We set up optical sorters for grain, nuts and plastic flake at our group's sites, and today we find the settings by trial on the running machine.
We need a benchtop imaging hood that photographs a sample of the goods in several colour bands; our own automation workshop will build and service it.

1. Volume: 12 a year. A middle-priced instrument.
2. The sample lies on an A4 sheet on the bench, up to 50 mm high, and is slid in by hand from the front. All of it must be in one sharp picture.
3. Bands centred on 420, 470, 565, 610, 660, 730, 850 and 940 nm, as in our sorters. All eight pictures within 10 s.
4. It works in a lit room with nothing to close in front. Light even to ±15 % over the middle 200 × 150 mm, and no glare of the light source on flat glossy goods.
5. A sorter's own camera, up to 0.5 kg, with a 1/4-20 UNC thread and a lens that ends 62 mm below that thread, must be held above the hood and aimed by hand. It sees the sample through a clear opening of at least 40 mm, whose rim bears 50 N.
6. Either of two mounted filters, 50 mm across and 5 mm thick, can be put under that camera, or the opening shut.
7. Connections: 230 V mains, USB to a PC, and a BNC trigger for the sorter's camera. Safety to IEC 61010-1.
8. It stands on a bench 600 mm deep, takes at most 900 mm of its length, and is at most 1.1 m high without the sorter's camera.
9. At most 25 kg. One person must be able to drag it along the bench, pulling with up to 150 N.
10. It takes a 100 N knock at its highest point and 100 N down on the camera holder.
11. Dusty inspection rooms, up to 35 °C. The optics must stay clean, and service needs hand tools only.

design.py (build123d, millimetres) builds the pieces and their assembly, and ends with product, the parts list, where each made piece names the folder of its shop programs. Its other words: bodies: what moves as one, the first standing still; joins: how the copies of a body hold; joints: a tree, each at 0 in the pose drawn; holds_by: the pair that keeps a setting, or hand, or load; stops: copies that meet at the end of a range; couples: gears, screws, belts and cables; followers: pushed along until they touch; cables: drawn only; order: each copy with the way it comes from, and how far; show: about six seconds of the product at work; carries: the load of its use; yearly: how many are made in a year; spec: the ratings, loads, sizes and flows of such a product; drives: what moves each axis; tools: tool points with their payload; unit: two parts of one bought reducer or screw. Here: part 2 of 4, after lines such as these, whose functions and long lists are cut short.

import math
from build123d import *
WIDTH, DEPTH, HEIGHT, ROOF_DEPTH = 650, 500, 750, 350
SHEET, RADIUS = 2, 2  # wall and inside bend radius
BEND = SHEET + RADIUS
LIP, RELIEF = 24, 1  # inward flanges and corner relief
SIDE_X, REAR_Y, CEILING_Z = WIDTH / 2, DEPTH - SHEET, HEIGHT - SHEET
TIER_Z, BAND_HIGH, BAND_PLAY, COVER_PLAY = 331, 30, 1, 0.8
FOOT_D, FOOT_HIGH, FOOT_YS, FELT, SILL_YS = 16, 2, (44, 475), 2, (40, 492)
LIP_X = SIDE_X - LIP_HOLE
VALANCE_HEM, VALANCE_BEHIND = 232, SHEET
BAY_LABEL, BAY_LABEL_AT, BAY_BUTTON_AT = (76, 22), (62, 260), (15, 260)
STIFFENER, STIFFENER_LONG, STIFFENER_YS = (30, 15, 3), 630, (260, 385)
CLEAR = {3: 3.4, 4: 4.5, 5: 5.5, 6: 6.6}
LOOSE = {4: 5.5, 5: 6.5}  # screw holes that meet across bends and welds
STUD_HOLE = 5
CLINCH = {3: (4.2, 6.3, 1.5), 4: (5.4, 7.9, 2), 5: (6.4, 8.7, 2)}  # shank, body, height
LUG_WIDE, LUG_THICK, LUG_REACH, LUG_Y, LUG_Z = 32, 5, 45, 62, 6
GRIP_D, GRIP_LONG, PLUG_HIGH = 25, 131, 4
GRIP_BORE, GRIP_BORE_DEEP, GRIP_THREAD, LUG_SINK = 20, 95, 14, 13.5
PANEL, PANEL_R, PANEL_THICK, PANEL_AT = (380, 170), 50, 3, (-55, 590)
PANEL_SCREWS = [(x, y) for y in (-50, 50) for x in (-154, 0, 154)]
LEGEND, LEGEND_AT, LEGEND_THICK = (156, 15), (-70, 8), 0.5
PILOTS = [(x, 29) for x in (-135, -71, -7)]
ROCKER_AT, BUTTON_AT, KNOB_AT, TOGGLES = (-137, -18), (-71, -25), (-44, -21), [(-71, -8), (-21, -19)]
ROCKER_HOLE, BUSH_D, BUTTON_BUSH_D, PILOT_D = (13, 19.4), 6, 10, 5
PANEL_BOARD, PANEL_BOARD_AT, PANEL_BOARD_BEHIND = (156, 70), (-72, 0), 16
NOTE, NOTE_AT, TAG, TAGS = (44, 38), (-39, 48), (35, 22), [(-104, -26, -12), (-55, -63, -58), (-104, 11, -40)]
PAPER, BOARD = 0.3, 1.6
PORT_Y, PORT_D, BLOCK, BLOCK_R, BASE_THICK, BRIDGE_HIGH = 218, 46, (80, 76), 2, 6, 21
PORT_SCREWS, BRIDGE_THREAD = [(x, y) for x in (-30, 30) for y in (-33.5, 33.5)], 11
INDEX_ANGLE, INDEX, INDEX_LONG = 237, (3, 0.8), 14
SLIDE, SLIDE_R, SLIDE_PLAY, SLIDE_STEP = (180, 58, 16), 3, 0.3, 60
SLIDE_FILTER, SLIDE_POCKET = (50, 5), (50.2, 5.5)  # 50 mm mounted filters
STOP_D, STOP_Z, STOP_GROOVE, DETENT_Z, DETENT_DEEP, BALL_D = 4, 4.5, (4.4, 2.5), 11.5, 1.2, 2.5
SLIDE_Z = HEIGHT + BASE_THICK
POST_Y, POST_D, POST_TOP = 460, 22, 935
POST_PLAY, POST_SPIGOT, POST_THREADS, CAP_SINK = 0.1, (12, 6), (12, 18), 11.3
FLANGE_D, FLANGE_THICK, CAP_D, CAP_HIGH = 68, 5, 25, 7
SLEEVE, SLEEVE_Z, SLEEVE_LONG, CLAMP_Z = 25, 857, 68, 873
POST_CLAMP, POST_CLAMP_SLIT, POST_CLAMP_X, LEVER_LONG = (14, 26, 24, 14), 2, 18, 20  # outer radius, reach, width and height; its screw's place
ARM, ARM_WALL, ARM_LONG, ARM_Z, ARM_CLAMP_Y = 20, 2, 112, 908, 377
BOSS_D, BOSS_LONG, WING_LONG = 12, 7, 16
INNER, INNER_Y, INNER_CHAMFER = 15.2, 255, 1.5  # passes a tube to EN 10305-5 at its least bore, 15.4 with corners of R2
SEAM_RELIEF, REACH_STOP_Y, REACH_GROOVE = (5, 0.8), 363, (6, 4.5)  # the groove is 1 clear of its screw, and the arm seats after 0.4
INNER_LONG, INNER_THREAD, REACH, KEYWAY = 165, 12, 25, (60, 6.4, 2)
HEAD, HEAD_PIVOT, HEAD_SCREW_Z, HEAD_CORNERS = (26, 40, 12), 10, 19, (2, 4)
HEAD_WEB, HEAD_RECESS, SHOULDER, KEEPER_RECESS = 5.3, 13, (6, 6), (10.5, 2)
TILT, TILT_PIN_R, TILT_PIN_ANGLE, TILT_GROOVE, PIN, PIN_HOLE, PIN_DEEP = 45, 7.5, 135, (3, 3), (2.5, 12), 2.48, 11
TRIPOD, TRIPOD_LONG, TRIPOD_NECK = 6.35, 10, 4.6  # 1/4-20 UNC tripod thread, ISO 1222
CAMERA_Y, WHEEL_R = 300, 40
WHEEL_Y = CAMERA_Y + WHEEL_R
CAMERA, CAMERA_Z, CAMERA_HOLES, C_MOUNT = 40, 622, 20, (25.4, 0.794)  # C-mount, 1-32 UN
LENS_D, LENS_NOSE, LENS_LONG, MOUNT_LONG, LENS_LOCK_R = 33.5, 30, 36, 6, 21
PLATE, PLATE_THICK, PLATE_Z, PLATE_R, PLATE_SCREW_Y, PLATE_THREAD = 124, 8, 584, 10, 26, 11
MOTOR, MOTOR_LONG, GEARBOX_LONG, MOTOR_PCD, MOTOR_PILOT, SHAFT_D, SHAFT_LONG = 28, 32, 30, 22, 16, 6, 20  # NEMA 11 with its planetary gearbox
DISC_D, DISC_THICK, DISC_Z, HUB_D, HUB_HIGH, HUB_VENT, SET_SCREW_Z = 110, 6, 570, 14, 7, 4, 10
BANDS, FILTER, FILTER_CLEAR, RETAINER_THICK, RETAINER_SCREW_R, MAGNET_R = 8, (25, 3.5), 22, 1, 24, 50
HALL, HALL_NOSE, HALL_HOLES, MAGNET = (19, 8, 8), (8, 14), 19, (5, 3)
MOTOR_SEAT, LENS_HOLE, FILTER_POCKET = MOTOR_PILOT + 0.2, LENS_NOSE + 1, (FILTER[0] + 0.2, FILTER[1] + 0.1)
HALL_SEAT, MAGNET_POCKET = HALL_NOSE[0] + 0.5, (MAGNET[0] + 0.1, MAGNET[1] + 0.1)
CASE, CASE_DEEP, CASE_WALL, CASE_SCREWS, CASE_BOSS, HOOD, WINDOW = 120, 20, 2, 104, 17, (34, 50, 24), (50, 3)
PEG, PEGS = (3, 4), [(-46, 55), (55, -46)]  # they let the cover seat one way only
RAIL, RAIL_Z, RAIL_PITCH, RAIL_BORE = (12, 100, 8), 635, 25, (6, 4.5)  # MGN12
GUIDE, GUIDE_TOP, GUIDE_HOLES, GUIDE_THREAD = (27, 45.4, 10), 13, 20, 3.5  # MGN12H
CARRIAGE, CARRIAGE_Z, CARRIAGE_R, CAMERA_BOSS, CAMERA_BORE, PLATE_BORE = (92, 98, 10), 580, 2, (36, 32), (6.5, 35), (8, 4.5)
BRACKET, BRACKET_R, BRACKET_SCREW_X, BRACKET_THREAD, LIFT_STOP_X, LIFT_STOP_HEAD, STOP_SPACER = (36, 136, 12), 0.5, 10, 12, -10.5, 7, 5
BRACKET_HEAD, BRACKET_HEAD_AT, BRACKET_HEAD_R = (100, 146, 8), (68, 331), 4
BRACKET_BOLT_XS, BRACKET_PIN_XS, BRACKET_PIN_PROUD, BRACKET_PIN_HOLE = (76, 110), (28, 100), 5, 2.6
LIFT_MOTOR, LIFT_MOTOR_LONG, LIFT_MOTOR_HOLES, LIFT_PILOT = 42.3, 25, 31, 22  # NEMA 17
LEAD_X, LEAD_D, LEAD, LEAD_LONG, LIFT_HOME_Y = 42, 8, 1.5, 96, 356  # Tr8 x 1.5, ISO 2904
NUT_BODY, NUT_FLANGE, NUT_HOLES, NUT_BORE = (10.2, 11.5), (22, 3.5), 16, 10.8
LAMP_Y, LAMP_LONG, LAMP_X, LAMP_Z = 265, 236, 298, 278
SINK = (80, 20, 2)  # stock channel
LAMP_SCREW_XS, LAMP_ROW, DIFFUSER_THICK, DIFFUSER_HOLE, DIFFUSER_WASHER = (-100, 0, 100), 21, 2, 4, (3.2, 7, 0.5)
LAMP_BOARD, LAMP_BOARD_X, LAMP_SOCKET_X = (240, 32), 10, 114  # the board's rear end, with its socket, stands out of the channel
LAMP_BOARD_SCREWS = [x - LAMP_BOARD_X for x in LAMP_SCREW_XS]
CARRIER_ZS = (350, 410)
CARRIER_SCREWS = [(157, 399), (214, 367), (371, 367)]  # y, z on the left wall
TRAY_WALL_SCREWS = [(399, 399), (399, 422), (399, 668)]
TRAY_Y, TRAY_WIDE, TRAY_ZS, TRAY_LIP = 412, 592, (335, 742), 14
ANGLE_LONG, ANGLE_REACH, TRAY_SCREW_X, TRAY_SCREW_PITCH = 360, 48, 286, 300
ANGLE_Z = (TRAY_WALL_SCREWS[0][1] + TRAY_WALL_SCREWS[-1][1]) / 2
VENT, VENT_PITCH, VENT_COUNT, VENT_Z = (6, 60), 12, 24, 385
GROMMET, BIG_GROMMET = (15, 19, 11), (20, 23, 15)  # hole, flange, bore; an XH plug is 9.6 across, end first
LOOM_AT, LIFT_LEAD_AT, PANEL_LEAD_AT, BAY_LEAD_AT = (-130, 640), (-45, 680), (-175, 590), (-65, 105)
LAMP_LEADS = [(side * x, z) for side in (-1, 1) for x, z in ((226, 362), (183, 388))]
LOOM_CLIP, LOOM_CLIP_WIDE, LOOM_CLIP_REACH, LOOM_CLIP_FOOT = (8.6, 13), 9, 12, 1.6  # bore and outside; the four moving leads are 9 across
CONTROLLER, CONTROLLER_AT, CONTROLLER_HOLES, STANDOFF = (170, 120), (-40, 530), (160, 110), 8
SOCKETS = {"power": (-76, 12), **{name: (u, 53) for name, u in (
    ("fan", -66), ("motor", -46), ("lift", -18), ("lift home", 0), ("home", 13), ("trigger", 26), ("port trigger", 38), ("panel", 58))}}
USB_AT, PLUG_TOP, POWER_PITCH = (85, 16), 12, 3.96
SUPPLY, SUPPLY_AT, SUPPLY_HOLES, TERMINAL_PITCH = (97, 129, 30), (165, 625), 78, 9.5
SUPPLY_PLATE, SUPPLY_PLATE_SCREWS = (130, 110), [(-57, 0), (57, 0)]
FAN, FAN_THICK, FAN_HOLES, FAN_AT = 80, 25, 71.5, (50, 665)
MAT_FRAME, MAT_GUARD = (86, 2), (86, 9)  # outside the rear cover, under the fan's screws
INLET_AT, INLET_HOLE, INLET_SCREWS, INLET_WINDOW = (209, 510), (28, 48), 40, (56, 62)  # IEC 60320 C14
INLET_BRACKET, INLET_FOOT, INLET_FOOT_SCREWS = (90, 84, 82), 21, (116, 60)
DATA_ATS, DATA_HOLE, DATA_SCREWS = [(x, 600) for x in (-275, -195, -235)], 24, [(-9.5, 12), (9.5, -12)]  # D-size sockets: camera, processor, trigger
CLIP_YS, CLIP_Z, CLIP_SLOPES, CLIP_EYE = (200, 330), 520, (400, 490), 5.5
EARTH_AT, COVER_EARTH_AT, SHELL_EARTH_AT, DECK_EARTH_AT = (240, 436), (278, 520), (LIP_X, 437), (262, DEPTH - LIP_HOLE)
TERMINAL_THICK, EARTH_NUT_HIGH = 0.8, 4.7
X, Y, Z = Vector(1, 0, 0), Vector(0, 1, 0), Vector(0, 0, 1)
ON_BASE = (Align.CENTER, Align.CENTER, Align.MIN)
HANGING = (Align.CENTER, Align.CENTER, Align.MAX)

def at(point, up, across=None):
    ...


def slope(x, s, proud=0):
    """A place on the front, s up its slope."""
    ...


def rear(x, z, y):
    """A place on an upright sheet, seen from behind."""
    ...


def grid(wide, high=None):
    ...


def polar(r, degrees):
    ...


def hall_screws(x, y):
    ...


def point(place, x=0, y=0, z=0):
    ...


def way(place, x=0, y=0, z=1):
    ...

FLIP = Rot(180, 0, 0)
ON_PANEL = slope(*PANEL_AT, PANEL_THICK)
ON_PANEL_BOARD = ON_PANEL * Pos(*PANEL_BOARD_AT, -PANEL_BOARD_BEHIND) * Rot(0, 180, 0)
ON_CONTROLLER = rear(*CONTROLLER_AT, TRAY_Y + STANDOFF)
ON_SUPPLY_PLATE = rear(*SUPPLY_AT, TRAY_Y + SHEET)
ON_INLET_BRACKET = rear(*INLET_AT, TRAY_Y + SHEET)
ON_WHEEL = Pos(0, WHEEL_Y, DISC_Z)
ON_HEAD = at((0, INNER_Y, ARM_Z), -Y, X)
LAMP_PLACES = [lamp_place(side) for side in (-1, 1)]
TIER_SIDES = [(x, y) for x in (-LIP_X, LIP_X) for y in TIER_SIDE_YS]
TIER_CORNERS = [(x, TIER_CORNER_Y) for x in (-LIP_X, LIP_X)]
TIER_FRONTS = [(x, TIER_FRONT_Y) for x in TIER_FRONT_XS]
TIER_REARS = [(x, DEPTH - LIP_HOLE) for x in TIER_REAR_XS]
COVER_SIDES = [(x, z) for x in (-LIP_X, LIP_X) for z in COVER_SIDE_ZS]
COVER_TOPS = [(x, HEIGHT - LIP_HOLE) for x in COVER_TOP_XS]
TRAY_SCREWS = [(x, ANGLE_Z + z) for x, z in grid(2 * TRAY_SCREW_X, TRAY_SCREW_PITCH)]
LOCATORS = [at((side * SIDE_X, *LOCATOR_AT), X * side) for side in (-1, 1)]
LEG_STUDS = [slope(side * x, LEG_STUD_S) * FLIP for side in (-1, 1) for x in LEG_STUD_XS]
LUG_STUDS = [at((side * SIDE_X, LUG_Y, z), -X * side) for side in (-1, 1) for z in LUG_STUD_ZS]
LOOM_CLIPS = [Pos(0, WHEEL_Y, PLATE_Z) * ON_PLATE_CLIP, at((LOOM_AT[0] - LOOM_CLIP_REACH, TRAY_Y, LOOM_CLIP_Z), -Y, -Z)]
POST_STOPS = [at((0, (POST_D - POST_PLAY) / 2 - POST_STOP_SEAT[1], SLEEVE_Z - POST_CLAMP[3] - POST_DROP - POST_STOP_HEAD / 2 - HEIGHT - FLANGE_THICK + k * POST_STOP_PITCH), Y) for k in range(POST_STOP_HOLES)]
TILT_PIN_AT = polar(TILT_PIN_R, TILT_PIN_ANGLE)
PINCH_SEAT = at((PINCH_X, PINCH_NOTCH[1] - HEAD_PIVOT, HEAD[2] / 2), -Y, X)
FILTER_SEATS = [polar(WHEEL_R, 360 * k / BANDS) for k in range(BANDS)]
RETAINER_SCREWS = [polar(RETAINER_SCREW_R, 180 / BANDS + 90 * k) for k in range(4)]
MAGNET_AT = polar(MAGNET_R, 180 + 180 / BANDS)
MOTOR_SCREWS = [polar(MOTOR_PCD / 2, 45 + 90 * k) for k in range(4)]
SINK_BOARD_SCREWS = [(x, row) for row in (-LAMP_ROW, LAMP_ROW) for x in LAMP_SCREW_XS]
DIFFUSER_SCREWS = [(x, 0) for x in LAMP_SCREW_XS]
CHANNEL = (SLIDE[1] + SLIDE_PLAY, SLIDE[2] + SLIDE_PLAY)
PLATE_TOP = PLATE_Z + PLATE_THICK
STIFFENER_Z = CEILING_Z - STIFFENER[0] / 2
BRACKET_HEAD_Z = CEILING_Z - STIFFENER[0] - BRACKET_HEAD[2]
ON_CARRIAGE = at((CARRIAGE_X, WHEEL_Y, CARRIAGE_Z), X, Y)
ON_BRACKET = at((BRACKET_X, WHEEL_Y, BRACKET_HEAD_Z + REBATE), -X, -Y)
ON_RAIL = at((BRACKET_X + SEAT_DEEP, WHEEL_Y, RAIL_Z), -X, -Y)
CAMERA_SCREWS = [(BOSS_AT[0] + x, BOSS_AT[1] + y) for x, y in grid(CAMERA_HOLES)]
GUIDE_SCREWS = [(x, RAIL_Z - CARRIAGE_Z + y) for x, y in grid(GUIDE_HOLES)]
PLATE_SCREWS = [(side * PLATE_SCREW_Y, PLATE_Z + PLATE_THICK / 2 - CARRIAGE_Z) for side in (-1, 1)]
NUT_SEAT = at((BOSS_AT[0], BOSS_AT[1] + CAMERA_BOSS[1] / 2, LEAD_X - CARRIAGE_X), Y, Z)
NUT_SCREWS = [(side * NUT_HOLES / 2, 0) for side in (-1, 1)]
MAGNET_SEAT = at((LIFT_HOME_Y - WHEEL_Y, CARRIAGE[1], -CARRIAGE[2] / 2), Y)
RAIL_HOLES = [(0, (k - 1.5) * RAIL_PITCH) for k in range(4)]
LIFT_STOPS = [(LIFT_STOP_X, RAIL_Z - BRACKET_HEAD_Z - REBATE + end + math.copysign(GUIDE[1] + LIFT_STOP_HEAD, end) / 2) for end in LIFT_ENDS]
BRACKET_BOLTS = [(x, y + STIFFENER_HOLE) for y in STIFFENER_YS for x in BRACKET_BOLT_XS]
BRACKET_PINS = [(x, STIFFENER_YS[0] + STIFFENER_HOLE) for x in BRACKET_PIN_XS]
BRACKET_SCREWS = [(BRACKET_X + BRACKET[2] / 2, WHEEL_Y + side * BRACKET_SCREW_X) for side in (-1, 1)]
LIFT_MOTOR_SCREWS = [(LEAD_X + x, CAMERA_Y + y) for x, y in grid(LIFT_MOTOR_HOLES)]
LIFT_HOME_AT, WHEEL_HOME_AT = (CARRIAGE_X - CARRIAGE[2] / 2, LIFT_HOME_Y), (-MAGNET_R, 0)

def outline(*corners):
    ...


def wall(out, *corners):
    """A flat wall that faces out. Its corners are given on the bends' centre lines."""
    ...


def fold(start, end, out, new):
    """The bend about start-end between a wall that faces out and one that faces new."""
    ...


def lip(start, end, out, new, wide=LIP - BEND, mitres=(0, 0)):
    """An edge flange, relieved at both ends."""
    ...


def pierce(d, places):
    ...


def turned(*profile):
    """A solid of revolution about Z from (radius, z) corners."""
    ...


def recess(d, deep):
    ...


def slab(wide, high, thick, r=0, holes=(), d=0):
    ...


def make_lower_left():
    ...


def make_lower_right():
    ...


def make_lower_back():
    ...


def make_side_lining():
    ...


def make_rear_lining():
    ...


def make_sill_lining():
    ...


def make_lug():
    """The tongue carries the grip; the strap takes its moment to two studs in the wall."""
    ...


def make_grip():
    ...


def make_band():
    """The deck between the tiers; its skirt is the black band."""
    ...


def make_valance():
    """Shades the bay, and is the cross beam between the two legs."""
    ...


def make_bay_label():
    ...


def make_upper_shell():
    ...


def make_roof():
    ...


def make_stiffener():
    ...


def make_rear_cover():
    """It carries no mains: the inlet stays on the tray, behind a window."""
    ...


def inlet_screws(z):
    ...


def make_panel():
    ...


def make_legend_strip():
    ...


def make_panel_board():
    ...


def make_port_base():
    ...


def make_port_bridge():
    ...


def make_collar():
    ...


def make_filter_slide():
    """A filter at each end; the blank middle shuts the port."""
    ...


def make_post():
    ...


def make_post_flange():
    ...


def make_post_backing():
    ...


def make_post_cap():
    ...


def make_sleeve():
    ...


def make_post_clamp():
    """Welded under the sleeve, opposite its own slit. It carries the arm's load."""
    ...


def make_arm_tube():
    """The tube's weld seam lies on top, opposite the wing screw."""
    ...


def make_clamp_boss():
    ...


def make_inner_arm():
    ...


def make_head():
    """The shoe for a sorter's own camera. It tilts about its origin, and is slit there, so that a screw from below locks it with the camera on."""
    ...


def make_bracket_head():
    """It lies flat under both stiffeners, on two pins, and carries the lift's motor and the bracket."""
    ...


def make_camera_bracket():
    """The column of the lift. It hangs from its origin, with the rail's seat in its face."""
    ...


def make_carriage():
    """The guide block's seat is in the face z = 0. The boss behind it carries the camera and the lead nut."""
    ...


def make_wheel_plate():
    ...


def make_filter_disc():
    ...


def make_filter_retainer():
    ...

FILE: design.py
def make_wheel_cover():
    """Dust cover of the wheel, with the lens baffle under it."""
    throat, mouth, long = HOOD
    with BuildPart() as piece:
        with BuildSketch():
            RectangleRounded(CASE, CASE, PLATE_R - 2)
        extrude(amount=-CASE_DEEP)
        with BuildSketch():
            RectangleRounded(CASE - 2 * CASE_WALL, CASE - 2 * CASE_WALL, PLATE_R - 2 - CASE_WALL)
            with Locations(*grid(CASE)):
                RectangleRounded(2 * CASE_BOSS, 2 * CASE_BOSS, 5, mode=Mode.SUBTRACT)
        extrude(amount=CASE_WALL - CASE_DEEP, mode=Mode.SUBTRACT)
        with Locations((0, -WHEEL_R, -CASE_DEEP)):
            Cone(mouth / 2, throat / 2, long, align=HANGING)
            Cone(mouth / 2 - CASE_WALL, throat / 2 - CASE_WALL, long, align=HANGING, mode=Mode.SUBTRACT)
            Hole(throat / 2 - CASE_WALL, CASE_WALL)
        with Locations(*grid(CASE_SCREWS)):
            Hole(CLEAR[3] / 2)
        with Locations(*PEGS):
            Cylinder(PEG[0] / 2, PEG[1], align=ON_BASE)
        chamfer(piece.edges().group_by(Axis.Z)[-1], 0.6)
    return piece.part


# ---------------------------------------------------------------- lamps

def make_lamp_sink():
    """A stock channel for two LED boards. The diffuser lies on its flanges, and on a row of standoffs between the boards."""
    wide, high, thick = SINK
    with BuildPart() as piece:
        with BuildSketch(Plane.YZ):
            Rectangle(wide, high, align=(Align.CENTER, Align.MIN))
            with Locations((0, thick)):
                Rectangle(wide - 2 * thick, high, align=(Align.CENTER, Align.MIN), mode=Mode.SUBTRACT)
        extrude(amount=LAMP_LONG / 2, both=True)
        for d, places in ((CLEAR[3], SINK_BOARD_SCREWS), (CLINCH[3][0], DIFFUSER_SCREWS)):
            with Locations(*places):
                Hole(d / 2)
    return piece.part


def make_lamp_board():
    return slab(*LAMP_BOARD, BOARD, 2, [(x, 0) for x in LAMP_BOARD_SCREWS], 3.2)


def make_diffuser():
    return slab(LAMP_LONG, SINK[0], DIFFUSER_THICK, 2, DIFFUSER_SCREWS, DIFFUSER_HOLE)


def make_lamp_carrier():
    """From the side wall it reaches round the deck's rim, down to the lamp's sloping seat."""
    x, half, (z0, z1) = SHEET + BEND - SIDE_X, Y * LAMP_LONG / 2, CARRIER_ZS
    seat = Pos(0, -LAMP_Y, 0) * LAMP_PLACES[0]
    hem, rise = point(seat, 0, -SINK[0] / 2, -BEND), way(seat, 0, 1, 0)
    knee = hem + rise * ((z0 - BEND - RADIUS - hem.Z) / rise.Z)
    top, heel, toe = Vector(x, 0, z1), Vector(x, 0, z0), Vector(knee.X, 0, z0)
    with BuildPart() as piece:
        wall(-X, top - half, top + half, heel + half, heel - half)
        fold(heel - half, heel + half, -X, -Z)
        wall(-Z, heel - half, heel + half, toe + half, toe - half)
        fold(knee - half, knee + half, Z, way(seat))
        wall(way(seat), knee - half, knee + half, hem + half, hem - half)
        pierce(CLINCH[3][0], [seat * Pos(p) for p in SINK_BOARD_SCREWS] + [at((SHEET - SIDE_X, y - LAMP_Y, z), X) for y, z in CARRIER_SCREWS])
    return piece.part


# ---------------------------------------------------------------- electronics tray

def make_tray_angle():
    x, y, z = SHEET + BEND - SIDE_X, -BEND, ANGLE_LONG / 2
    with BuildPart() as piece:
        wall(Y, (x, y, -z), (x + ANGLE_REACH - BEND, y, -z), (x + ANGLE_REACH - BEND, y, z), (x, y, z))
        lip((x, y, -z - RELIEF), (x, y, z + RELIEF), Y, -X)
        pierce(CLINCH[3][0], [at((SHEET - SIDE_X, y - TRAY_Y, z - ANGLE_Z), X) for y, z in TRAY_WALL_SCREWS])
        pierce(CLINCH[4][0], [rear(-TRAY_SCREW_X, end * TRAY_SCREW_PITCH / 2, 0) for end in (-1, 1)])
    return piece.part


def make_tray():
    """Carries the electrics. Its low vents and the high fan are offset, which traps the room's light."""
    x, y, z0, z1 = TRAY_WIDE / 2, TRAY_Y + BEND, TRAY_ZS[0] + BEND, TRAY_ZS[1] - BEND
    with BuildPart() as piece:
        wall(-Y, (-x, y, z0), (x, y, z0), (x, y, z1), (-x, y, z1))
        for z, new in ((z0, -Z), (z1, Z)):
            lip((-x - RELIEF, y, z), (x + RELIEF, y, z), -Y, new, TRAY_LIP - BEND)
        with BuildSketch(Plane(rear(0, VENT_Z, TRAY_Y))):
            with GridLocations(VENT_PITCH, 0, VENT_COUNT, 1):
                SlotOverall(VENT[1], VENT[0], rotation=90)
        extrude(amount=SHEET, mode=Mode.SUBTRACT)
        pierce(LOOSE[4], [rear(*p, TRAY_Y) for p in TRAY_SCREWS])
        pierce(BIG_GROMMET[0], [rear(*p, TRAY_Y) for p in [*LAMP_LEADS, PANEL_LEAD_AT, LOOM_AT, LIFT_LEAD_AT]])
        pierce(CLINCH[3][0], [rear(*CONTROLLER_AT, TRAY_Y) * Pos(p) for p in grid(*CONTROLLER_HOLES)])
        pierce(CLINCH[4][0], [ON_SUPPLY_PLATE * Pos(p) for p in SUPPLY_PLATE_SCREWS] + [ON_INLET_BRACKET * Pos(p) for p in grid(*INLET_FOOT_SCREWS)] + LOOM_CLIPS[1:])
        pierce(8, [ON_SUPPLY_PLATE * Pos(0, end * SUPPLY_HOLES / 2) for end in (-1, 1)])  # room for the heads of the supply's screws
        pierce(STUD_HOLE, [rear(*EARTH_AT, TRAY_Y)])
    return piece.part


def make_supply_plate():
    """The supply comes out on it, from the rear."""
    with BuildPart() as piece:
        with BuildSketch():
            RectangleRounded(*SUPPLY_PLATE, 3)
            for d, places in ((CLEAR[4], SUPPLY_PLATE_SCREWS), (CLEAR[3], [(0, end * SUPPLY_HOLES / 2) for end in (-1, 1)])):
                with Locations(*places):
                    Circle(d / 2, mode=Mode.SUBTRACT)
        extrude(amount=SHEET)
    return piece.part


def make_inlet_bracket():
    """A hat under the supply's mains terminals. It carries the inlet, and its wall parts the mains leads from the 24 V side."""
    wide, high, deep = INLET_BRACKET
    x, y, z = wide / 2 - BEND, high / 2, deep - BEND
    with BuildPart() as piece:
        wall(Z, (-x, -y, z), (x, -y, z), (x, y, z), (-x, y, z))
        for side in (-1, 1):
            u, heel, toe = side * x, side * (wide / 2 + RADIUS), side * (wide / 2 + INLET_FOOT)
            fold((u, -y, z), (u, y, z), Z, X * side)
            wall(X * side, (u, -y, z), (u, y, z), (u, y, BEND), (u, -y, BEND))
            fold((heel, -y, BEND), (heel, y, BEND), X * -side, -Z)
            wall(-Z, (heel, -y, BEND), (heel, y, BEND), (toe, y, BEND), (toe, -y, BEND))
        with BuildSketch(Plane.XY.offset(deep)):
            RectangleRounded(*INLET_HOLE, 2)
        extrude(amount=-SHEET, mode=Mode.SUBTRACT)
        pierce(CLEAR[3], inlet_screws(deep))
        pierce(LOOSE[4], [Pos(*p, SHEET) for p in grid(*INLET_FOOT_SCREWS)])
    return piece.part


def make_controller():
    with BuildPart() as piece:
        add(slab(*CONTROLLER, BOARD, 3, grid(*CONTROLLER_HOLES), 3.2))
        with Locations(SOCKETS["power"]):  # pins of the power socket
            with GridLocations(POWER_PITCH, 0, 2, 1):
                Hole(1.7 / 2)
    return piece.part


# ---------------------------------------------------------------- bought parts

def key_socket(flats, top, deep):
    extrude(outline(*((*polar(flats / math.sqrt(3), 60 * k), top) for k in range(6))), deep, dir=-Z, mode=Mode.SUBTRACT)


def shank(d, long):
    tip = min(0.12 * d, 0.6)
    return [(0, -long), (d / 2 - tip, -long), (d / 2, tip - long)]


def cap_screw(d, long):
    head, key = {3: (5.5, 2.5), 4: (7, 3), 5: (8.5, 4), 6: (10, 5)}[d]
    with BuildPart() as piece:
        turned(*shank(d, long), (d / 2, 0), (head / 2, 0), (head / 2, 0.9 * d), (head / 2 - 0.1 * d, d), (0, d))
        key_socket(key, d, 0.55 * d)
    return piece.part


def button_screw(d, long):
    r, high, key = 0.95 * d, 0.55 * d, {3: 2, 4: 2.5, 5: 3}[d]
    with BuildPart() as piece:
        turned(*shank(d, long), (d / 2, 0), (r, 0), (r, 0.15 * high), (0.9 * r, 0.4 * high), (0.68 * r, 0.76 * high), (0.42 * r, high), (0, high))
        key_socket(key, high, 0.33 * d)
    return piece.part


def sunk_screw(d, long):
    with BuildPart() as piece:
        turned(*shank(d, long), (d / 2, -0.62 * d), (1.12 * d, 0), (0, 0))
        key_socket(d - 2, 0, 0.36 * d)
    return piece.part


def set_screw(d, long):
    with BuildPart() as piece:
        turned(*shank(d, long), (d / 2, 0), (0, 0))
        key_socket(d / 2, 0, 1.95)
    return piece.part


def nut(d, flats, high, insert=0):
    with BuildPart() as piece:
        with BuildSketch():
            RegularPolygon(flats / 2, 6, major_radius=False)
        extrude(amount=high)
        if insert:
            Cylinder(flats / 2 - 0.2, high + insert, align=ON_BASE)
        Hole(d / 2)
    return piece.part


def ring(bore, d, high):
    with BuildPart() as piece:
        Cylinder(d / 2, high, align=ON_BASE)
        Hole(bore / 2)
    return piece.part


def round_part(*profile):
    with BuildPart() as piece:
        turned(*profile)
    return piece.part


def clinch_nut(d):
    neck, body, high = CLINCH[d]
    return round_part((d / 2, -0.9), (neck / 2, -0.9), (neck / 2, 0), (body / 2, 0), (body / 2, high), (d / 2, high))


def grommet(hole, flange, bore):
    return round_part((bore / 2, -1.5), (flange / 2 - 1, -1.5), (flange / 2, 0), (hole / 2, 0), (hole / 2, SHEET), (flange / 2, SHEET), (flange / 2 - 1, SHEET + 1.5), (bore / 2, SHEET + 1.5))


def clinch_stud(long):
    r = STUD_HOLE / 2
    return round_part((0, 0), (r, 0), (r, long - 0.6), (r - 0.6, long), (0, long))


def make_pin():
    r, long = PIN[0] / 2, PIN[1]
    return round_part((0, 0), (r - 0.2, 0), (r, 0.2), (r, long - 0.2), (r - 0.2, long), (0, long))


def make_grip_plug():
    r = GRIP_D / 2
    return round_part((0, -2), (8, -2), (8, -12), (GRIP_BORE / 2 - 0.5, -12), (GRIP_BORE / 2 + 0.2, -10), (GRIP_BORE / 2 + 0.2, -2), (GRIP_BORE / 2 - 0.2, -1), (GRIP_BORE / 2 - 0.2, 0), (r, 0), (r, PLUG_HIGH - 1.5), (r - 1.5, PLUG_HIGH), (0, PLUG_HIGH))


def make_wing_screw():
    with BuildPart() as piece:
        turned(*shank(6, WING_LONG), (3, 0), (6.5, 0), (5, 8), (0, 8))
        with BuildSketch(Plane.XZ):
            with BuildLine():
                Polyline((4, 7.5), (4, 1), (6, 1), (14, 8))
                ThreePointArc((14, 8), (15, 14), (8.5, 15))
                Line((8.5, 15), (4, 7.5))
            make_face()
            mirror(about=Plane.YZ)
        extrude(amount=1.2, both=True)
    return piece.part


def make_clamp_lever():
    """Its handle can be lifted and set to any angle on its screw."""
    with BuildPart() as piece:
        turned(*shank(6, LEVER_LONG), (3, 0), (6.5, 0), (6.5, 22), (0, 22))
        with BuildSketch(Plane.XY.offset(15)):
            with Locations((20, 0)):
                SlotOverall(50, 9)
        extrude(amount=7)
    return piece.part


def make_shoulder_screw():
    r, long = SHOULDER[0] / 2 - 0.02, SHOULDER[1]
    with BuildPart() as piece:
        turned(*shank(5, long + 9.5), (2.5, -long), (r, -long), (r, 0), (5, 0), (5, 4), (4.5, 4.5), (0, 4.5))
        key_socket(3, 4.5, 2.5)
    return piece.part


def make_tripod_screw():
    """It turns freely in the shoe, so the camera is clamped in any position."""
    with BuildPart() as piece:
        turned(*shank(TRIPOD, TRIPOD_LONG), (TRIPOD / 2, -HEAD_WEB), (TRIPOD_NECK / 2, -HEAD_WEB), (TRIPOD_NECK / 2, 0), (6, 0), (6, 4), (0, 4))
        key_socket(4, 4, 2.5)
    return piece.part


def make_plunger():
    with BuildPart() as piece:
        turned((0, 4), (BALL_D / 2 + 0.02, 4), (BALL_D / 2 + 0.02, 0), (2, 0), (2, 9), (0, 9))
        key_socket(2, 9, 2)
    return piece.part


def make_plunger_ball():
    with BuildPart() as piece:
        Sphere(BALL_D / 2)
    return piece.part


def make_terminal():
    """An insulated ring terminal whose barrel points along X."""
    with BuildPart() as piece:
        with BuildSketch():
            Circle(5)
            Rectangle(10, 4, align=(Align.MIN, Align.CENTER))
            Circle(2.65, mode=Mode.SUBTRACT)
        extrude(amount=TERMINAL_THICK)
        with Locations(at((9, 0, 2.2), X)):
            Cylinder(2.2, 10, align=ON_BASE)
    return piece.part


def make_cable_clip():
    with BuildPart() as piece:
        Box(18, 18, 1.5, align=ON_BASE)
        with BuildSketch(Plane.YZ):
            with Locations((0, CLIP_EYE)):
                Circle(CLIP_EYE - 1)
                Circle(3, mode=Mode.SUBTRACT)
                Rectangle(2, CLIP_EYE, align=(Align.CENTER, Align.MIN), mode=Mode.SUBTRACT)
        extrude(amount=4, both=True)
    return piece.part


def make_loom_clip():
    """A P-clip as closed by its screw, which stands at the origin. Its lining presses 0.2 into the leads."""
    bore, d = LOOM_CLIP
    with BuildPart() as piece:
        with BuildSketch():
            Circle(LOOM_CLIP_WIDE / 2)
            Rectangle(LOOM_CLIP_WIDE, LOOM_CLIP_REACH, align=(Align.CENTER, Align.MIN))
            Circle(CLEAR[4] / 2, mode=Mode.SUBTRACT)
        extrude(amount=LOOM_CLIP_FOOT)
        with Locations(at((0, LOOM_CLIP_REACH, d / 2), X)):
            Cylinder(d / 2, LOOM_CLIP_WIDE)
            Hole(bore / 2)
    return piece.part


def make_camera():
    """The origin is the middle of the C-mount flange."""
    with BuildPart() as piece:
        with BuildSketch(Plane.XY.offset(MOUNT_LONG)):
            RectangleRounded(CAMERA, CAMERA, 3)
        extrude(amount=CAMERA)
        Cylinder(LENS_NOSE / 2, MOUNT_LONG, align=ON_BASE)
        Cylinder(C_MOUNT[0] / 2, MOUNT_LONG, align=ON_BASE, mode=Mode.SUBTRACT)
        with Locations((0, -6, MOUNT_LONG + CAMERA)):  # USB plug
            Box(20, 8, 18, align=ON_BASE)
        with Locations((0, 9, MOUNT_LONG + CAMERA)):  # trigger plug
            Cylinder(5, 18, align=ON_BASE)
        with Locations(*(at((CAMERA / 2, y, MOUNT_LONG + CAMERA / 2 + z), X) for y, z in grid(CAMERA_HOLES))):
            recess(3, 6)
    return piece.part


def lens_lock(z):
    """The thumb screw that locks a ring of the lens."""
    with Locations(at((0, -LENS_LOCK_R, z), -Y)):
        Cylinder(2, LENS_LOCK_R - LENS_D / 2 + 1, align=HANGING)


def make_lens():
    r, neck = LENS_D / 2, LENS_NOSE / 2
    with BuildPart() as piece:
        turned((0, 4), (C_MOUNT[0] / 2, 4), (C_MOUNT[0] / 2, 0), (r, 0), (r, -10), (neck, -10), (neck, -22), (r, -22), (r, -23), (neck, -23), (neck, -LENS_LONG),
               (neck - 2, -LENS_LONG), (9, 3 - LENS_LONG), (0, 2 - LENS_LONG))
        lens_lock(-5)
    return piece.part


def make_focus_ring():
    with BuildPart() as piece:
        Cylinder(LENS_D / 2, 11.8, align=ON_BASE)
        Hole(LENS_NOSE / 2 + 0.05)
        with PolarLocations(LENS_D / 2 + 0.4, 24):
            Hole(0.9)
        lens_lock(6)
    return piece.part


def stepper(size, long, pilot, shaft, screws, gearbox=0):
    """The case of a stepper, with a round gearbox in front of it if that has a length. Its keyed plug faces -X."""
    with BuildPart() as piece:
        with BuildSketch(Plane.XY.offset(gearbox)) as face:
            Rectangle(size, size)
            chamfer(face.vertices(), round(size / 10))
        extrude(amount=long)
        if gearbox:
            Cylinder(size / 2, gearbox + 1, align=ON_BASE)
        Cylinder(pilot / 2, 2, align=HANGING)
        with Locations((-size / 2, 0, gearbox + long - 6)):
            Box(14, 14, 6)
        with Locations((0, 0, -2)):
            Cylinder(shaft / 2 + 0.03, 6, align=ON_BASE, mode=Mode.SUBTRACT)
        with Locations((0, 0, 4)):
            Cylinder(pilot / 2 + 0.1, (gearbox or long) - 8, align=ON_BASE, mode=Mode.SUBTRACT)
        with Locations(*(Pos(p) * FLIP for p in screws)):
            recess(3, 5)
    return piece.part


def rotor(shaft, long, drum, top):
    r = shaft / 2 - 0.005
    turned((0, -long), (r - 0.3, -long), (r, 0.3 - long), (r, 4.1), (drum / 2, 4.1), (drum / 2, top - 4.1), (0, top - 4.1))


def make_motor_rotor():
    """The gearbox's output, with a flat for the hub screw."""
    with BuildPart() as piece:
        rotor(SHAFT_D, SHAFT_LONG, MOTOR_PILOT, GEARBOX_LONG)
        with Locations((SHAFT_D / 2 - 0.5, 0, -SHAFT_LONG)):
            Box(2, SHAFT_D, 15, align=(Align.MIN, Align.CENTER, Align.MIN), mode=Mode.SUBTRACT)
    return piece.part


def make_lift_rotor():
    """Its shaft is the lead screw."""
    with BuildPart() as piece:
        rotor(LEAD_D, LEAD_LONG, LIFT_PILOT, LIFT_MOTOR_LONG)
    return piece.part


def make_lead_nut():
    with BuildPart() as piece:
        Cylinder(NUT_FLANGE[0] / 2, NUT_FLANGE[1], align=ON_BASE)
        Cylinder(NUT_BODY[0] / 2, NUT_BODY[1], align=HANGING)
        Hole(LEAD_D / 2 + 0.03)
        with Locations(*NUT_SCREWS):
            Hole(3 / 2)
    return piece.part


def make_guide_rail():
    with BuildPart() as piece:
        Box(*RAIL, align=ON_BASE)
        with Locations(*((side * RAIL[0] / 2, 0, RAIL[2] - 2.2) for side in (-1, 1))):  # raceways
            Box(2, RAIL[1], 2, mode=Mode.SUBTRACT)
        with Locations(*((*p, RAIL[2]) for p in RAIL_HOLES)):
            CounterBoreHole(3.5 / 2, RAIL_BORE[0] / 2, RAIL_BORE[1])
    return piece.part


def make_guide_block():
    with BuildPart() as piece:
        with Locations((0, 0, GUIDE_TOP)):
            Box(*GUIDE, align=HANGING)
        Box(RAIL[0] + 0.06, GUIDE[1], RAIL[2] + 0.5, align=ON_BASE, mode=Mode.SUBTRACT)
        with Locations(*((side * RAIL[0] / 2, 0, RAIL[2] - 2.2) for side in (-1, 1))):
            Box(1.8, GUIDE[1], 1.94)
        with Locations(*((*p, GUIDE_TOP) for p in grid(GUIDE_HOLES))):
            recess(3, GUIDE_THREAD)
    return piece.part


def make_home_switch():
    """A Hall switch: it gives off no light."""
    with BuildPart() as piece:
        with BuildSketch():
            SlotOverall(HALL_HOLES + 7, 7, rotation=90)
            with Locations(*hall_screws(0, 0)):
                Circle(CLEAR[3] / 2, mode=Mode.SUBTRACT)
        extrude(amount=3)
        Box(*HALL, align=ON_BASE)
        Cylinder(HALL_NOSE[0] / 2, HALL_NOSE[1], align=HANGING)
    return piece.part


def make_supply():
    wide, high, thick = SUPPLY
    with BuildPart() as piece:
        Box(wide, high, thick, align=ON_BASE)
        with Locations((0, -high / 2, 18)):  # step over the covered terminals
            Box(wide - 4, 28, thick, align=ON_BASE, mode=Mode.SUBTRACT)
        with Locations((0, 7, thick)):
            with GridLocations(8, 34, 10, 3):
                Box(3, 26, 1, align=HANGING, mode=Mode.SUBTRACT)
        with Locations(*(Pos(0, end * SUPPLY_HOLES / 2) * FLIP for end in (-1, 1))):
            recess(3, 5)
    return piece.part


def make_fan_frame():
    with BuildPart() as piece:
        with BuildSketch():
            RectangleRounded(FAN, FAN, 4)
            Circle(FAN / 2 - 1.5, mode=Mode.SUBTRACT)
            with Locations(*grid(FAN_HOLES)):
                Circle(CLEAR[4] / 2, mode=Mode.SUBTRACT)
        extrude(amount=-FAN_THICK)
        Box(FAN - 1, 4, 3, align=HANGING)
        Box(4, FAN - 1, 3, align=HANGING)
        Cylinder(16, 3, align=HANGING)
        Cylinder(4, 16, align=HANGING)
    return piece.part


def make_fan_rotor():
    with BuildPart() as piece:
        turned((4.05, -3.2), (16, -3.2), (16, -22), (14, -24), (0, -24), (0, -16.1), (4.05, -16.1))
        with Locations((0, 0, -13)):
            with PolarLocations(25, 7):
                Box(22, 20, 1.2, rotation=(45, 0, 0))
    return piece.part


def make_mat_frame():
    wide, thick = MAT_FRAME
    with BuildPart() as piece:
        with BuildSketch():
            RectangleRounded(wide, wide, 4)
            Circle(FAN / 2 - 1.5, mode=Mode.SUBTRACT)
            with Locations(*grid(FAN_HOLES)):
                Circle(CLEAR[4] / 2, mode=Mode.SUBTRACT)
        extrude(amount=thick)
    return piece.part


def make_mat_guard():
    """The mat lies behind its bars, clear of the fan's screw heads."""
    wide, high = MAT_GUARD
    with BuildPart() as piece:
        with BuildSketch():
            RectangleRounded(wide, wide, 4)
        extrude(amount=high)
        Box(wide - 5, wide - 5, 3, align=ON_BASE, mode=Mode.SUBTRACT)
        with Locations((0, 0, 3)):  # a collar that presses into the frame's opening
            Cylinder(FAN / 2 - 1.5, 2.8 + MAT_FRAME[1], align=HANGING)
            Cylinder(FAN / 2 - 3, 2.8 + MAT_FRAME[1], align=HANGING, mode=Mode.SUBTRACT)
        with Locations((0, 0, high)):
            with GridLocations(8, 0, 9, 1):
                Box(5, wide - 12, 2, align=HANGING, mode=Mode.SUBTRACT)
    return piece.part


def make_inlet():
    wide, high = INLET_HOLE
    with BuildPart() as piece:
        with BuildSketch():
            RectangleRounded(INLET_SCREWS + 10, high + 8, 5)
            with Locations(*((side * INLET_SCREWS / 2, 0) for side in (-1, 1))):
                Circle(CLEAR[3] / 2, mode=Mode.SUBTRACT)
        extrude(amount=2)
        with BuildSketch():
            RectangleRounded(wide - 0.4, high - 0.4, 2)
        extrude(amount=-30)
        with Locations((0, -13, 2)):
            Box(24, 16, 16, align=HANGING, mode=Mode.SUBTRACT)
        with Locations((-7, -15, -14), (7, -15, -14), (0, -11, -14)):
            Box(2, 4, 13, align=ON_BASE)
        with Locations((0, 2, 2)):  # fuse drawer
            Box(24, 8, 1, align=ON_BASE)
        with Locations((0, 16, 2)):  # mains switch
            Box(19, 12, 4, align=ON_BASE)
    return piece.part


def make_data_socket():
    with BuildPart() as piece:
        with BuildSketch():
            RectangleRounded(26, 31, 3)
            with Locations(*DATA_SCREWS):
                Circle(3 / 2, mode=Mode.SUBTRACT)
        extrude(amount=-4)
        with Locations((0, 0, SHEET)):
            Cylinder(DATA_HOLE / 2 - 0.3, 28, align=HANGING)
            Box(9, 8, 10, align=HANGING, mode=Mode.SUBTRACT)
    return piece.part


def make_trigger_socket():
    with BuildPart() as piece:
        add(make_data_socket())
        with Locations((0, 0, SHEET)):
            Cylinder(8.5, 10, align=HANGING, mode=Mode.SUBTRACT)
            Cylinder(4.8, 10, align=HANGING)
            Cylinder(4.1, 6, align=HANGING, mode=Mode.SUBTRACT)
    return piece.part


def make_cable_tie():
    with BuildPart() as piece:
        Cylinder(3.7, 2.5)
        with Locations((5, 0)):
            Box(4, 4, 4)
        Hole(2.7)
    return piece.part


def plugged_socket(ways, pitch=2.5, header=(5.8, 7), plug_high=PLUG_TOP - BOARD):
    """A keyed header with its plug in."""
    long, (wide, high) = (ways + 1) * pitch, header
    with BuildPart() as piece:
        Box(long, wide, high, align=ON_BASE)
        Box(long - 2, wide - 1.8, plug_high, align=ON_BASE)
        with Locations((0, 0.5 - wide / 2, high)):
            Box(2, 1, 2, align=ON_BASE)
    return piece.part


def panel_part(wide, high, *profile):
    """A part that stands on the panel board and reaches through the panel; z = 0 is the panel's face."""
    with BuildPart() as piece:
        with Locations((0, 0, -PANEL_THICK)):
            Box(wide, high, PANEL_BOARD_BEHIND - PANEL_THICK, align=HANGING)
        turned((0, -PANEL_THICK), *profile)
    return piece.part


def make_toggle():
    r = BUSH_D / 2
    return panel_part(13, 8, (r, -PANEL_THICK), (r, 5), (1.3, 5), (1.7, 13.5), (1, 14.5), (0, 14.5))


def make_potentiometer():
    r = BUSH_D / 2
    return panel_part(10, 11, (r, -PANEL_THICK), (r, 3), (2, 3), (2, 11), (0, 11))


def make_knob():
    return round_part((0, 11), (2, 11), (2, 4), (6, 4), (6, 1), (10, 1), (10, 3), (7.5, 4.5), (7, 13), (6, 14), (0, 14))


def push_button(deep):
    r = BUTTON_BUSH_D / 2
    return round_part((0, -deep), (r, -deep), (r, 0), (7, 0), (7, 2), (5.5, 2), (5.5, 6), (4.5, 7), (0, 7))


def make_rocker():
    wide, high = ROCKER_HOLE
    with BuildPart() as piece:
        Box(wide - 0.2, high - 0.2, PANEL_BOARD_BEHIND, align=HANGING)
        Box(wide + 2, high + 2, 2, align=ON_BASE)
        with BuildSketch(Plane.YZ):
            Polygon((-8, 2), (8, 2), (8, 2.6), (0, 3.2), (-8, 5), align=None)
        extrude(amount=5, both=True)
    return piece.part

def make_pilot_lamp():
    r = PILOT_D / 2
    return round_part((0, -PANEL_BOARD_BEHIND), (3.2, -PANEL_BOARD_BEHIND), (3.2, -PANEL_THICK - 1), (r, -PANEL_THICK - 1), (r, 1), (0.8 * r, 2.5), (0.4 * r, 3.3), (0, 3.5))


# ---------------------------------------------------------------- assembly

GRIP_X = SIDE_X + LUG_REACH
GRIP_Z = LUG_Z + LUG_THICK
SLEEVE_FRONT = POST_Y - SLEEVE / 2
LENS_Z = CAMERA_Z - MOUNT_LONG
HEAD_TOP = BRACKET_HEAD_Z + BRACKET_HEAD[2]
DECK_UNDER = TIER_Z - 2 * SHEET
BALL_Y = PORT_Y + SLIDE[1] / 2 - DETENT_DEEP + BALL_D / 2 * math.sqrt(2)
ON_LIFT_MOTOR = Pos(LEAD_X, CAMERA_Y, HEAD_TOP) * Rot(0, 0, -90)
HOME_SWITCHES = [Pos(0, WHEEL_Y, PLATE_TOP) * Pos(WHEEL_HOME_AT), Pos(*LIFT_HOME_AT, HEAD_TOP)]
ON_MAINS_TIE = at((199, 439, 531), (-0.45, -0.65, 0.6), (1, 0, 0.75))
ON_EARTH = rear(*EARTH_AT, TRAY_Y)
BOND_STUDS = [rear(*COVER_EARTH_AT, DEPTH) * FLIP, Pos(*SHELL_EARTH_AT, TIER_Z), Pos(*DECK_EARTH_AT, DECK_UNDER)]
TERMINALS = [ON_EARTH * Pos(0, 0, SHEET + k * TERMINAL_THICK + EARTH_NUT_HIGH * (k > 0)) * Rot(0, 0, turn) for k, turn in enumerate((80, 25, 150, -135))]
TERMINALS += [BOND_STUDS[n] * Pos(0, 0, sheets * SHEET + k * TERMINAL_THICK) * Rot(0, 0, turn) for n, sheets, k, turn in ((0, 1, 0, -90), (1, 1, 0, 180), (1, 1, 1, 130), (2, 2, 0, 0))]

if __name__ == "__main__":
    lug, grip, plug, stiffener, boss = make_lug(), make_grip(), make_grip_plug(), make_stiffener(), make_clamp_boss()
    sink, lamp_board, diffuser, carrier, angle = make_lamp_sink(), make_lamp_board(), make_diffuser(), make_lamp_carrier(), make_tray_angle()
    wing, hall, pin, terminal, toggle, pilot = make_wing_screw(), make_home_switch(), make_pin(), make_terminal(), make_toggle(), make_pilot_lamp()
    data_socket, tag, magnet = make_data_socket(), slab(*TAG, PAPER), round_part((0, 0), (MAGNET[0] / 2, 0), (MAGNET[0] / 2, MAGNET[1]), (0, MAGNET[1]))
    side_lining, sill_lining, clip = make_side_lining(), make_sill_lining(), make_cable_clip()
    loom_clip, stop_spacer = make_loom_clip(), ring(4.3, LIFT_STOP_HEAD, STOP_SPACER)
    diffuser_standoff, diffuser_washer = ring(3, CLINCH[3][0], SINK[1]), ring(*DIFFUSER_WASHER)
    socket = {ways: plugged_socket(ways) for ways in (2, 3, 4, 7, 8)}
    clinch = {d: clinch_nut(d) for d in CLINCH}
    cap = {size: cap_screw(*size) for size in ((3, 6), (3, 12), (3, 20), (3, 25), (3, 35), (4, 8), (4, 12), (4, 16), (5, 16), (6, 20))}
    button = {size: button_screw(*size) for size in ((3, 5), (3, 6), (3, 8), (3, 10), (4, 6), (4, 10), (4, 16), (4, 35), (5, 12))}
    lock_nut = {3: nut(3, 5.5, 2.4, 1.6), 4: nut(4, 7, 3.2, 1.8), 5: nut(5, 8, 4.7, 1.5)}
    foot = round_part((0, -FOOT_HIGH), (FOOT_D / 2 - 1.2, -FOOT_HIGH), (FOOT_D / 2, 0), (0, 0))
    stud = {long: clinch_stud(long) for long in (12, 16, 20)}
    washer, big_grommet = ring(5.3, 10, 1), grommet(*BIG_GROMMET)
    grip_screw, standoff, bush_nut = sunk_screw(6, 16), ring(3, CLINCH[3][0], STANDOFF), nut(BUSH_D, 8, 1.6)
    band_filter = round_part((0, 0), (FILTER[0] / 2, 0), (FILTER[0] / 2, FILTER[1]), (0, FILTER[1]))
    slide_filter = round_part((0, 0), (SLIDE_FILTER[0] / 2, 0), (SLIDE_FILTER[0] / 2, SLIDE_FILTER[1]), (0, SLIDE_FILTER[1]))
    on_controller = lambda u, v: ON_CONTROLLER * Pos(u, v, BOARD)

    assembly = Compound(children=[
        Location() * make_lower_left(),  # Lower left-1
        Location() * make_lower_right(),  # Lower right-1
        Location() * make_lower_back(),  # Lower back-1
        *[Pos(side * GRIP_X, LUG_Y, LUG_Z) * Rot(0, 0, 90 + side * 90) * lug for side in (-1, 1)],  # Lug
        *[place * stud[16] for place in LUG_STUDS],  # Lug stud
        *[place * Pos(0, 0, SHEET + LUG_THICK) * lock_nut[5] for place in LUG_STUDS],  # Lug nut
        *[Pos(x, LUG_Y, GRIP_Z) * grip for x in (-GRIP_X, GRIP_X)],  # Grip
        *[Pos(x, LUG_Y, GRIP_Z + GRIP_LONG) * plug for x in (-GRIP_X, GRIP_X)],  # Grip plug
        *[Pos(x, LUG_Y, LUG_Z) * FLIP * grip_screw for x in (-GRIP_X, GRIP_X)],  # Grip screw
        *[Pos(x, y, FOOT_HIGH) * foot for x in (-LIP_X, LIP_X) for y in FOOT_YS],  # Foot
        *[Pos(side * (SIDE_X - SHEET - FELT / 2), 0, 0) * side_lining for side in (-1, 1)],  # Side lining
        at((0, REAR_Y, (TIER_Z - SHEET - BEND + FOOT_HIGH) / 2), -Y, X) * make_rear_lining(),  # Rear lining-1
        *[Pos(side * (SIDE_X - (LIP + BEND) / 2), sum(SILL_YS) / 2, FOOT_HIGH + SHEET) * sill_lining for side in (-1, 1)],  # Sill lining
        Location() * make_band(),  # Band-1
        Location() * make_valance(),  # Valance-1
        *[place * stud[12] for place in LEG_STUDS],  # Leg stud
        *[place * Pos(0, 0, 2 * SHEET) * washer for place in LEG_STUDS],  # Leg washer
        *[place * Pos(0, 0, 2 * SHEET + 1) * lock_nut[5] for place in LEG_STUDS],  # Leg nut
        slope(*BAY_LABEL_AT, -VALANCE_BEHIND) * make_bay_label(),  # Bay label-1
        slope(*BAY_BUTTON_AT, -VALANCE_BEHIND) * push_button(20),  # Bay button-1
        slope(*BAY_BUTTON_AT, -VALANCE_BEHIND - SHEET) * FLIP * nut(BUTTON_BUSH_D, 13, 2),  # Button nut-1
        *[Pos(*p, DECK_UNDER) * FLIP * button[5, 12] for p in TIER_REARS + TIER_FRONTS + TIER_SIDES],  # Tier screw
        *[Pos(*p, TIER_Z + SHEET) * button[5, 12] for p in TIER_CORNERS],  # Tier screw
        *[Pos(*p, DECK_UNDER) * FLIP * clinch[5] for p in TIER_CORNERS],  # Corner nut
        *[Pos(*p, TIER_Z) * clinch[5] for p in TIER_REARS],  # Deck nut
        *[Pos(*p, TIER_Z + SHEET) * clinch[5] for p in TIER_FRONTS + TIER_SIDES],  # Tier nut
        Location() * make_upper_shell(),  # Upper shell-1
        Location() * make_roof(),  # Roof-1
        *[at((0, y, STIFFENER_Z), Y, X) * stiffener for y in STIFFENER_YS],  # Stiffener
        Location() * make_rear_cover(),  # Rear cover-1
        *[rear(*p, REAR_Y - SHEET) * FLIP * clinch[4] for p in COVER_SIDES + COVER_TOPS],  # Cover nut
        *[rear(*p, DEPTH) * button[4, 10] for p in COVER_SIDES + COVER_TOPS],  # Cover screw
        *[place * cap[3, 6] for place in LOCATORS],  # Locating screw
        *[place * Pos(0, 0, -SHEET) * FLIP * clinch[3] for place in LOCATORS],  # Locating nut

        ON_PANEL * make_panel(),  # Panel-1
        *[ON_PANEL * Pos(p) * button[4, 10] for p in PANEL_SCREWS],  # Panel screw
        *[ON_PANEL * Pos(*p, -PANEL_THICK - SHEET) * FLIP * clinch[4] for p in PANEL_SCREWS],  # Panel nut
        ON_PANEL * Pos(LEGEND_AT) * make_legend_strip(),  # Legend strip-1
        ON_PANEL_BOARD * make_panel_board(),  # Panel board-1
        ON_PANEL * Pos(PILOTS[0]) * pilot,  # Power lamp-1
        ON_PANEL * Pos(PILOTS[1]) * pilot,  # Ready lamp-1
        ON_PANEL * Pos(PILOTS[2]) * pilot,  # Busy lamp-1
        ON_PANEL * Pos(ROCKER_AT) * make_rocker(),  # Rocker switch-1
        ON_PANEL * Pos(BUTTON_AT) * push_button(PANEL_BOARD_BEHIND),  # Start button-1
        ON_PANEL * Pos(*BUTTON_AT, -PANEL_THICK) * FLIP * nut(BUTTON_BUSH_D, 13, 2),  # Button nut-2
        *[ON_PANEL * Pos(p) * toggle for p in TOGGLES],  # Toggle switch
        ON_PANEL * Pos(KNOB_AT) * make_potentiometer(),  # Potentiometer-1
        *[ON_PANEL * Pos(p) * bush_nut for p in (*TOGGLES, KNOB_AT)],  # Bush nut
        ON_PANEL * Pos(KNOB_AT) * make_knob(),  # Knob-1
        ON_PANEL * Pos(NOTE_AT) * Rot(0, 0, 3) * slab(*NOTE, PAPER),  # Note-1
        *[ON_PANEL * Pos(x, y, LEGEND_THICK * (y > 0)) * Rot(0, 0, turn) * tag for x, y, turn in TAGS],  # Tag

        Pos(0, PORT_Y, HEIGHT) * make_port_base(),  # Port base-1
        Pos(0, PORT_Y, SLIDE_Z) * make_port_bridge(),  # Port bridge-1
        Pos(0, PORT_Y, SLIDE_Z + BRIDGE_HIGH) * Rot(0, 0, INDEX_ANGLE) * make_collar(),  # Collar-1
        *[Pos(x, PORT_Y + y, CEILING_Z) * FLIP * cap[4, 16] for x, y in PORT_SCREWS],  # Port screw
        Pos(0, PORT_Y, SLIDE_Z) * make_filter_slide(),  # Filter slide-1
        *[Pos(x, PORT_Y, SLIDE_Z + SLIDE[2] - SLIDE_POCKET[1]) * slide_filter for x in (-SLIDE_STEP, SLIDE_STEP)],  # Slide filter
        at((0, PORT_Y + SLIDE[1] / 2 + 8, SLIDE_Z + STOP_Z), Y) * set_screw(STOP_D, 10),  # Slide stop-1
        at((0, PORT_Y + CHANNEL[0] / 2, SLIDE_Z + DETENT_Z), Y) * make_plunger(),  # Plunger-1
        at((0, BALL_Y, SLIDE_Z + DETENT_Z), Y) * make_plunger_ball(),  # Plunger ball-1

        Pos(0, POST_Y, HEIGHT + FLANGE_THICK) * make_post(),  # Post-1
        Pos(0, POST_Y, HEIGHT + FLANGE_THICK) * POST_STOPS[0] * cap[4, 8],  # Post stop-1
        Pos(0, POST_Y, HEIGHT) * make_post_flange(),  # Post flange-1
        Pos(0, POST_Y, CEILING_Z - FLANGE_THICK) * make_post_backing(),  # Post backing-1
        Pos(0, POST_Y, CEILING_Z - FLANGE_THICK) * FLIP * ring(6.4, 18, 1.6),  # Post washer-1
        Pos(0, POST_Y, CEILING_Z - FLANGE_THICK - 1.6) * FLIP * cap[6, 20],  # Post screw-1
        Pos(0, POST_Y, POST_TOP) * make_post_cap(),  # Post cap-1
        Pos(0, POST_Y, POST_TOP + CAP_HIGH) * sunk_screw(5, 16),  # Cap screw-1
        Pos(0, POST_Y, SLEEVE_Z) * make_sleeve(),  # Sleeve-1
        Pos(0, POST_Y, SLEEVE_Z - POST_CLAMP[3]) * make_post_clamp(),  # Post clamp-1
        at((POST_CLAMP_X, POST_Y + POST_CLAMP[2] / 2, SLEEVE_Z - POST_CLAMP[3] / 2), Y, X) * make_clamp_lever(),  # Clamp lever-1
        Pos(0, SLEEVE_FRONT, ARM_Z) * make_arm_tube(),  # Arm tube-1
        at((0, SLEEVE_FRONT, CLAMP_Z), -Y) * boss,  # Clamp boss-1
        at((0, ARM_CLAMP_Y, ARM_Z - ARM / 2), -Z) * boss,  # Clamp boss-2
        at((0, POST_Y - (POST_D - POST_PLAY) / 2 - WING_LONG, CLAMP_Z), -Y, Z) * wing,  # Wing screw-1
        at((0, ARM_CLAMP_Y, ARM_Z - INNER / 2 + KEYWAY[2] - WING_LONG), -Z, Y) * wing,  # Wing screw-2
        at((ARM / 2, REACH_STOP_Y, ARM_Z), X) * button[4, 6],  # Reach stop-1
        Pos(0, INNER_Y, ARM_Z) * make_inner_arm(),  # Inner arm-1
        ON_HEAD * Pos(*TILT_PIN_AT, 2.5 - PIN[1]) * pin,  # Pin-1
        ON_HEAD * make_head(),  # Head-1
        ON_HEAD * Pos(0, 0, HEAD_WEB) * ring(6.4, 12, 0.5),  # Wave washer-1
        ON_HEAD * Pos(0, 0, SHOULDER[1]) * make_shoulder_screw(),  # Tilt screw-1
        ON_HEAD * PINCH_SEAT * cap[3, 12],  # Pinch screw-1
        ON_HEAD * Pos(0, HEAD_SCREW_Z, HEAD[2] - HEAD_WEB) * FLIP * make_tripod_screw(),  # Tripod screw-1
        ON_HEAD * Pos(0, HEAD_SCREW_Z, HEAD[2] - KEEPER_RECESS[1]) * ring(TRIPOD_NECK - 0.3, 10, 1.8),  # Keeper-1

        Pos(0, 0, BRACKET_HEAD_Z) * make_bracket_head(),  # Bracket head-1
        *[Pos(*p, HEAD_TOP + BRACKET_PIN_PROUD - PIN[1]) * pin for p in BRACKET_PINS],  # Pin
        *[Pos(*p, BRACKET_HEAD_Z) * FLIP * button[4, 16] for p in BRACKET_BOLTS],  # Bracket bolt
        *[Pos(*p, HEAD_TOP + STIFFENER[2]) * clinch[4] for p in BRACKET_BOLTS],  # Bracket nut
        ON_BRACKET * make_camera_bracket(),  # Camera bracket-1
        *[Pos(*p, HEAD_TOP) * cap[5, 16] for p in BRACKET_SCREWS],  # Bracket screw
        ON_RAIL * make_guide_rail(),  # Guide rail-1
        ON_RAIL * make_guide_block(),  # Guide block-1
        *[ON_RAIL * Pos(*p, RAIL[2] - RAIL_BORE[1]) * cap[3, 12] for p in RAIL_HOLES],  # Rail screw
        *[ON_BRACKET * Pos(p) * stop_spacer for p in LIFT_STOPS],  # Stop spacer
        *[ON_BRACKET * Pos(*p, STOP_SPACER) * cap[4, 16] for p in LIFT_STOPS],  # Lift stop
        ON_LIFT_MOTOR * stepper(LIFT_MOTOR, LIFT_MOTOR_LONG, LIFT_PILOT, LEAD_D, grid(LIFT_MOTOR_HOLES)),  # Lift stator-1
        ON_LIFT_MOTOR * make_lift_rotor(),  # Lift rotor-1
        ON_CARRIAGE * NUT_SEAT * make_lead_nut(),  # Lead nut-1
        *[ON_CARRIAGE * NUT_SEAT * Pos(*p, -CAMERA_BOSS[1]) * FLIP * cap[3, 35] for p in NUT_SCREWS],  # Nut screw
        ON_CARRIAGE * make_carriage(),  # Carriage-1
        *[ON_CARRIAGE * Pos(*p, -CARRIAGE[2]) * FLIP * cap[3, 12] for p in GUIDE_SCREWS],  # Guide screw
        Pos(0, CAMERA_Y, LENS_Z) * make_camera(),  # Camera-1
        *[ON_CARRIAGE * Pos(*p, -CAMERA_BORE[1]) * cap[3, 20] for p in CAMERA_SCREWS],  # Camera screw
        Pos(0, CAMERA_Y, LENS_Z) * make_lens(),  # Lens-1
        Pos(0, CAMERA_Y, LENS_Z - 21.9) * make_focus_ring(),  # Focus ring-1
        Pos(0, WHEEL_Y, PLATE_Z) * make_wheel_plate(),  # Wheel plate-1
        *[ON_CARRIAGE * Pos(*p, -PLATE_BORE[1]) * cap[4, 12] for p in PLATE_SCREWS],  # Plate screw
        Pos(0, WHEEL_Y, PLATE_TOP) * stepper(MOTOR, MOTOR_LONG, MOTOR_PILOT, SHAFT_D, MOTOR_SCREWS, GEARBOX_LONG),  # Stepper stator-1
        Pos(0, WHEEL_Y, PLATE_TOP) * make_motor_rotor(),  # Stepper rotor-1
        *[Pos(x, WHEEL_Y + y, PLATE_Z) * FLIP * cap[3, 12] for x, y in MOTOR_SCREWS],  # Motor screw
        *[Pos(*p, BRACKET_HEAD_Z) * FLIP * cap[3, 12] for p in LIFT_MOTOR_SCREWS],  # Motor screw
        *[place * hall for place in HOME_SWITCHES],  # Home switch
        *[place * Pos(*p, 3) * cap[3, 12] for place in HOME_SWITCHES for p in hall_screws(0, 0)],  # Switch screw
        ON_WHEEL * make_filter_disc(),  # Filter disc-1
        *[ON_WHEEL * Pos(*p, DISC_THICK - FILTER_POCKET[1]) * band_filter for p in FILTER_SEATS],  # Band filter
        ON_WHEEL * Pos(0, 0, DISC_THICK) * make_filter_retainer(),  # Filter retainer-1
        *[ON_WHEEL * Pos(*p, DISC_THICK + RETAINER_THICK) * button[3, 6] for p in RETAINER_SCREWS],  # Retainer screw
        ON_WHEEL * Pos(*MAGNET_AT, DISC_THICK - MAGNET_POCKET[1]) * magnet,  # Magnet-1
        ON_CARRIAGE * MAGNET_SEAT * Pos(0, 0, -MAGNET_POCKET[1]) * magnet,  # Magnet-2
        ON_WHEEL * at((SHAFT_D / 2 - 0.5 + 4, 0, SET_SCREW_Z), X) * set_screw(3, 4),  # Hub screw-1
        Pos(0, WHEEL_Y, PLATE_Z) * make_wheel_cover(),  # Wheel cover-1
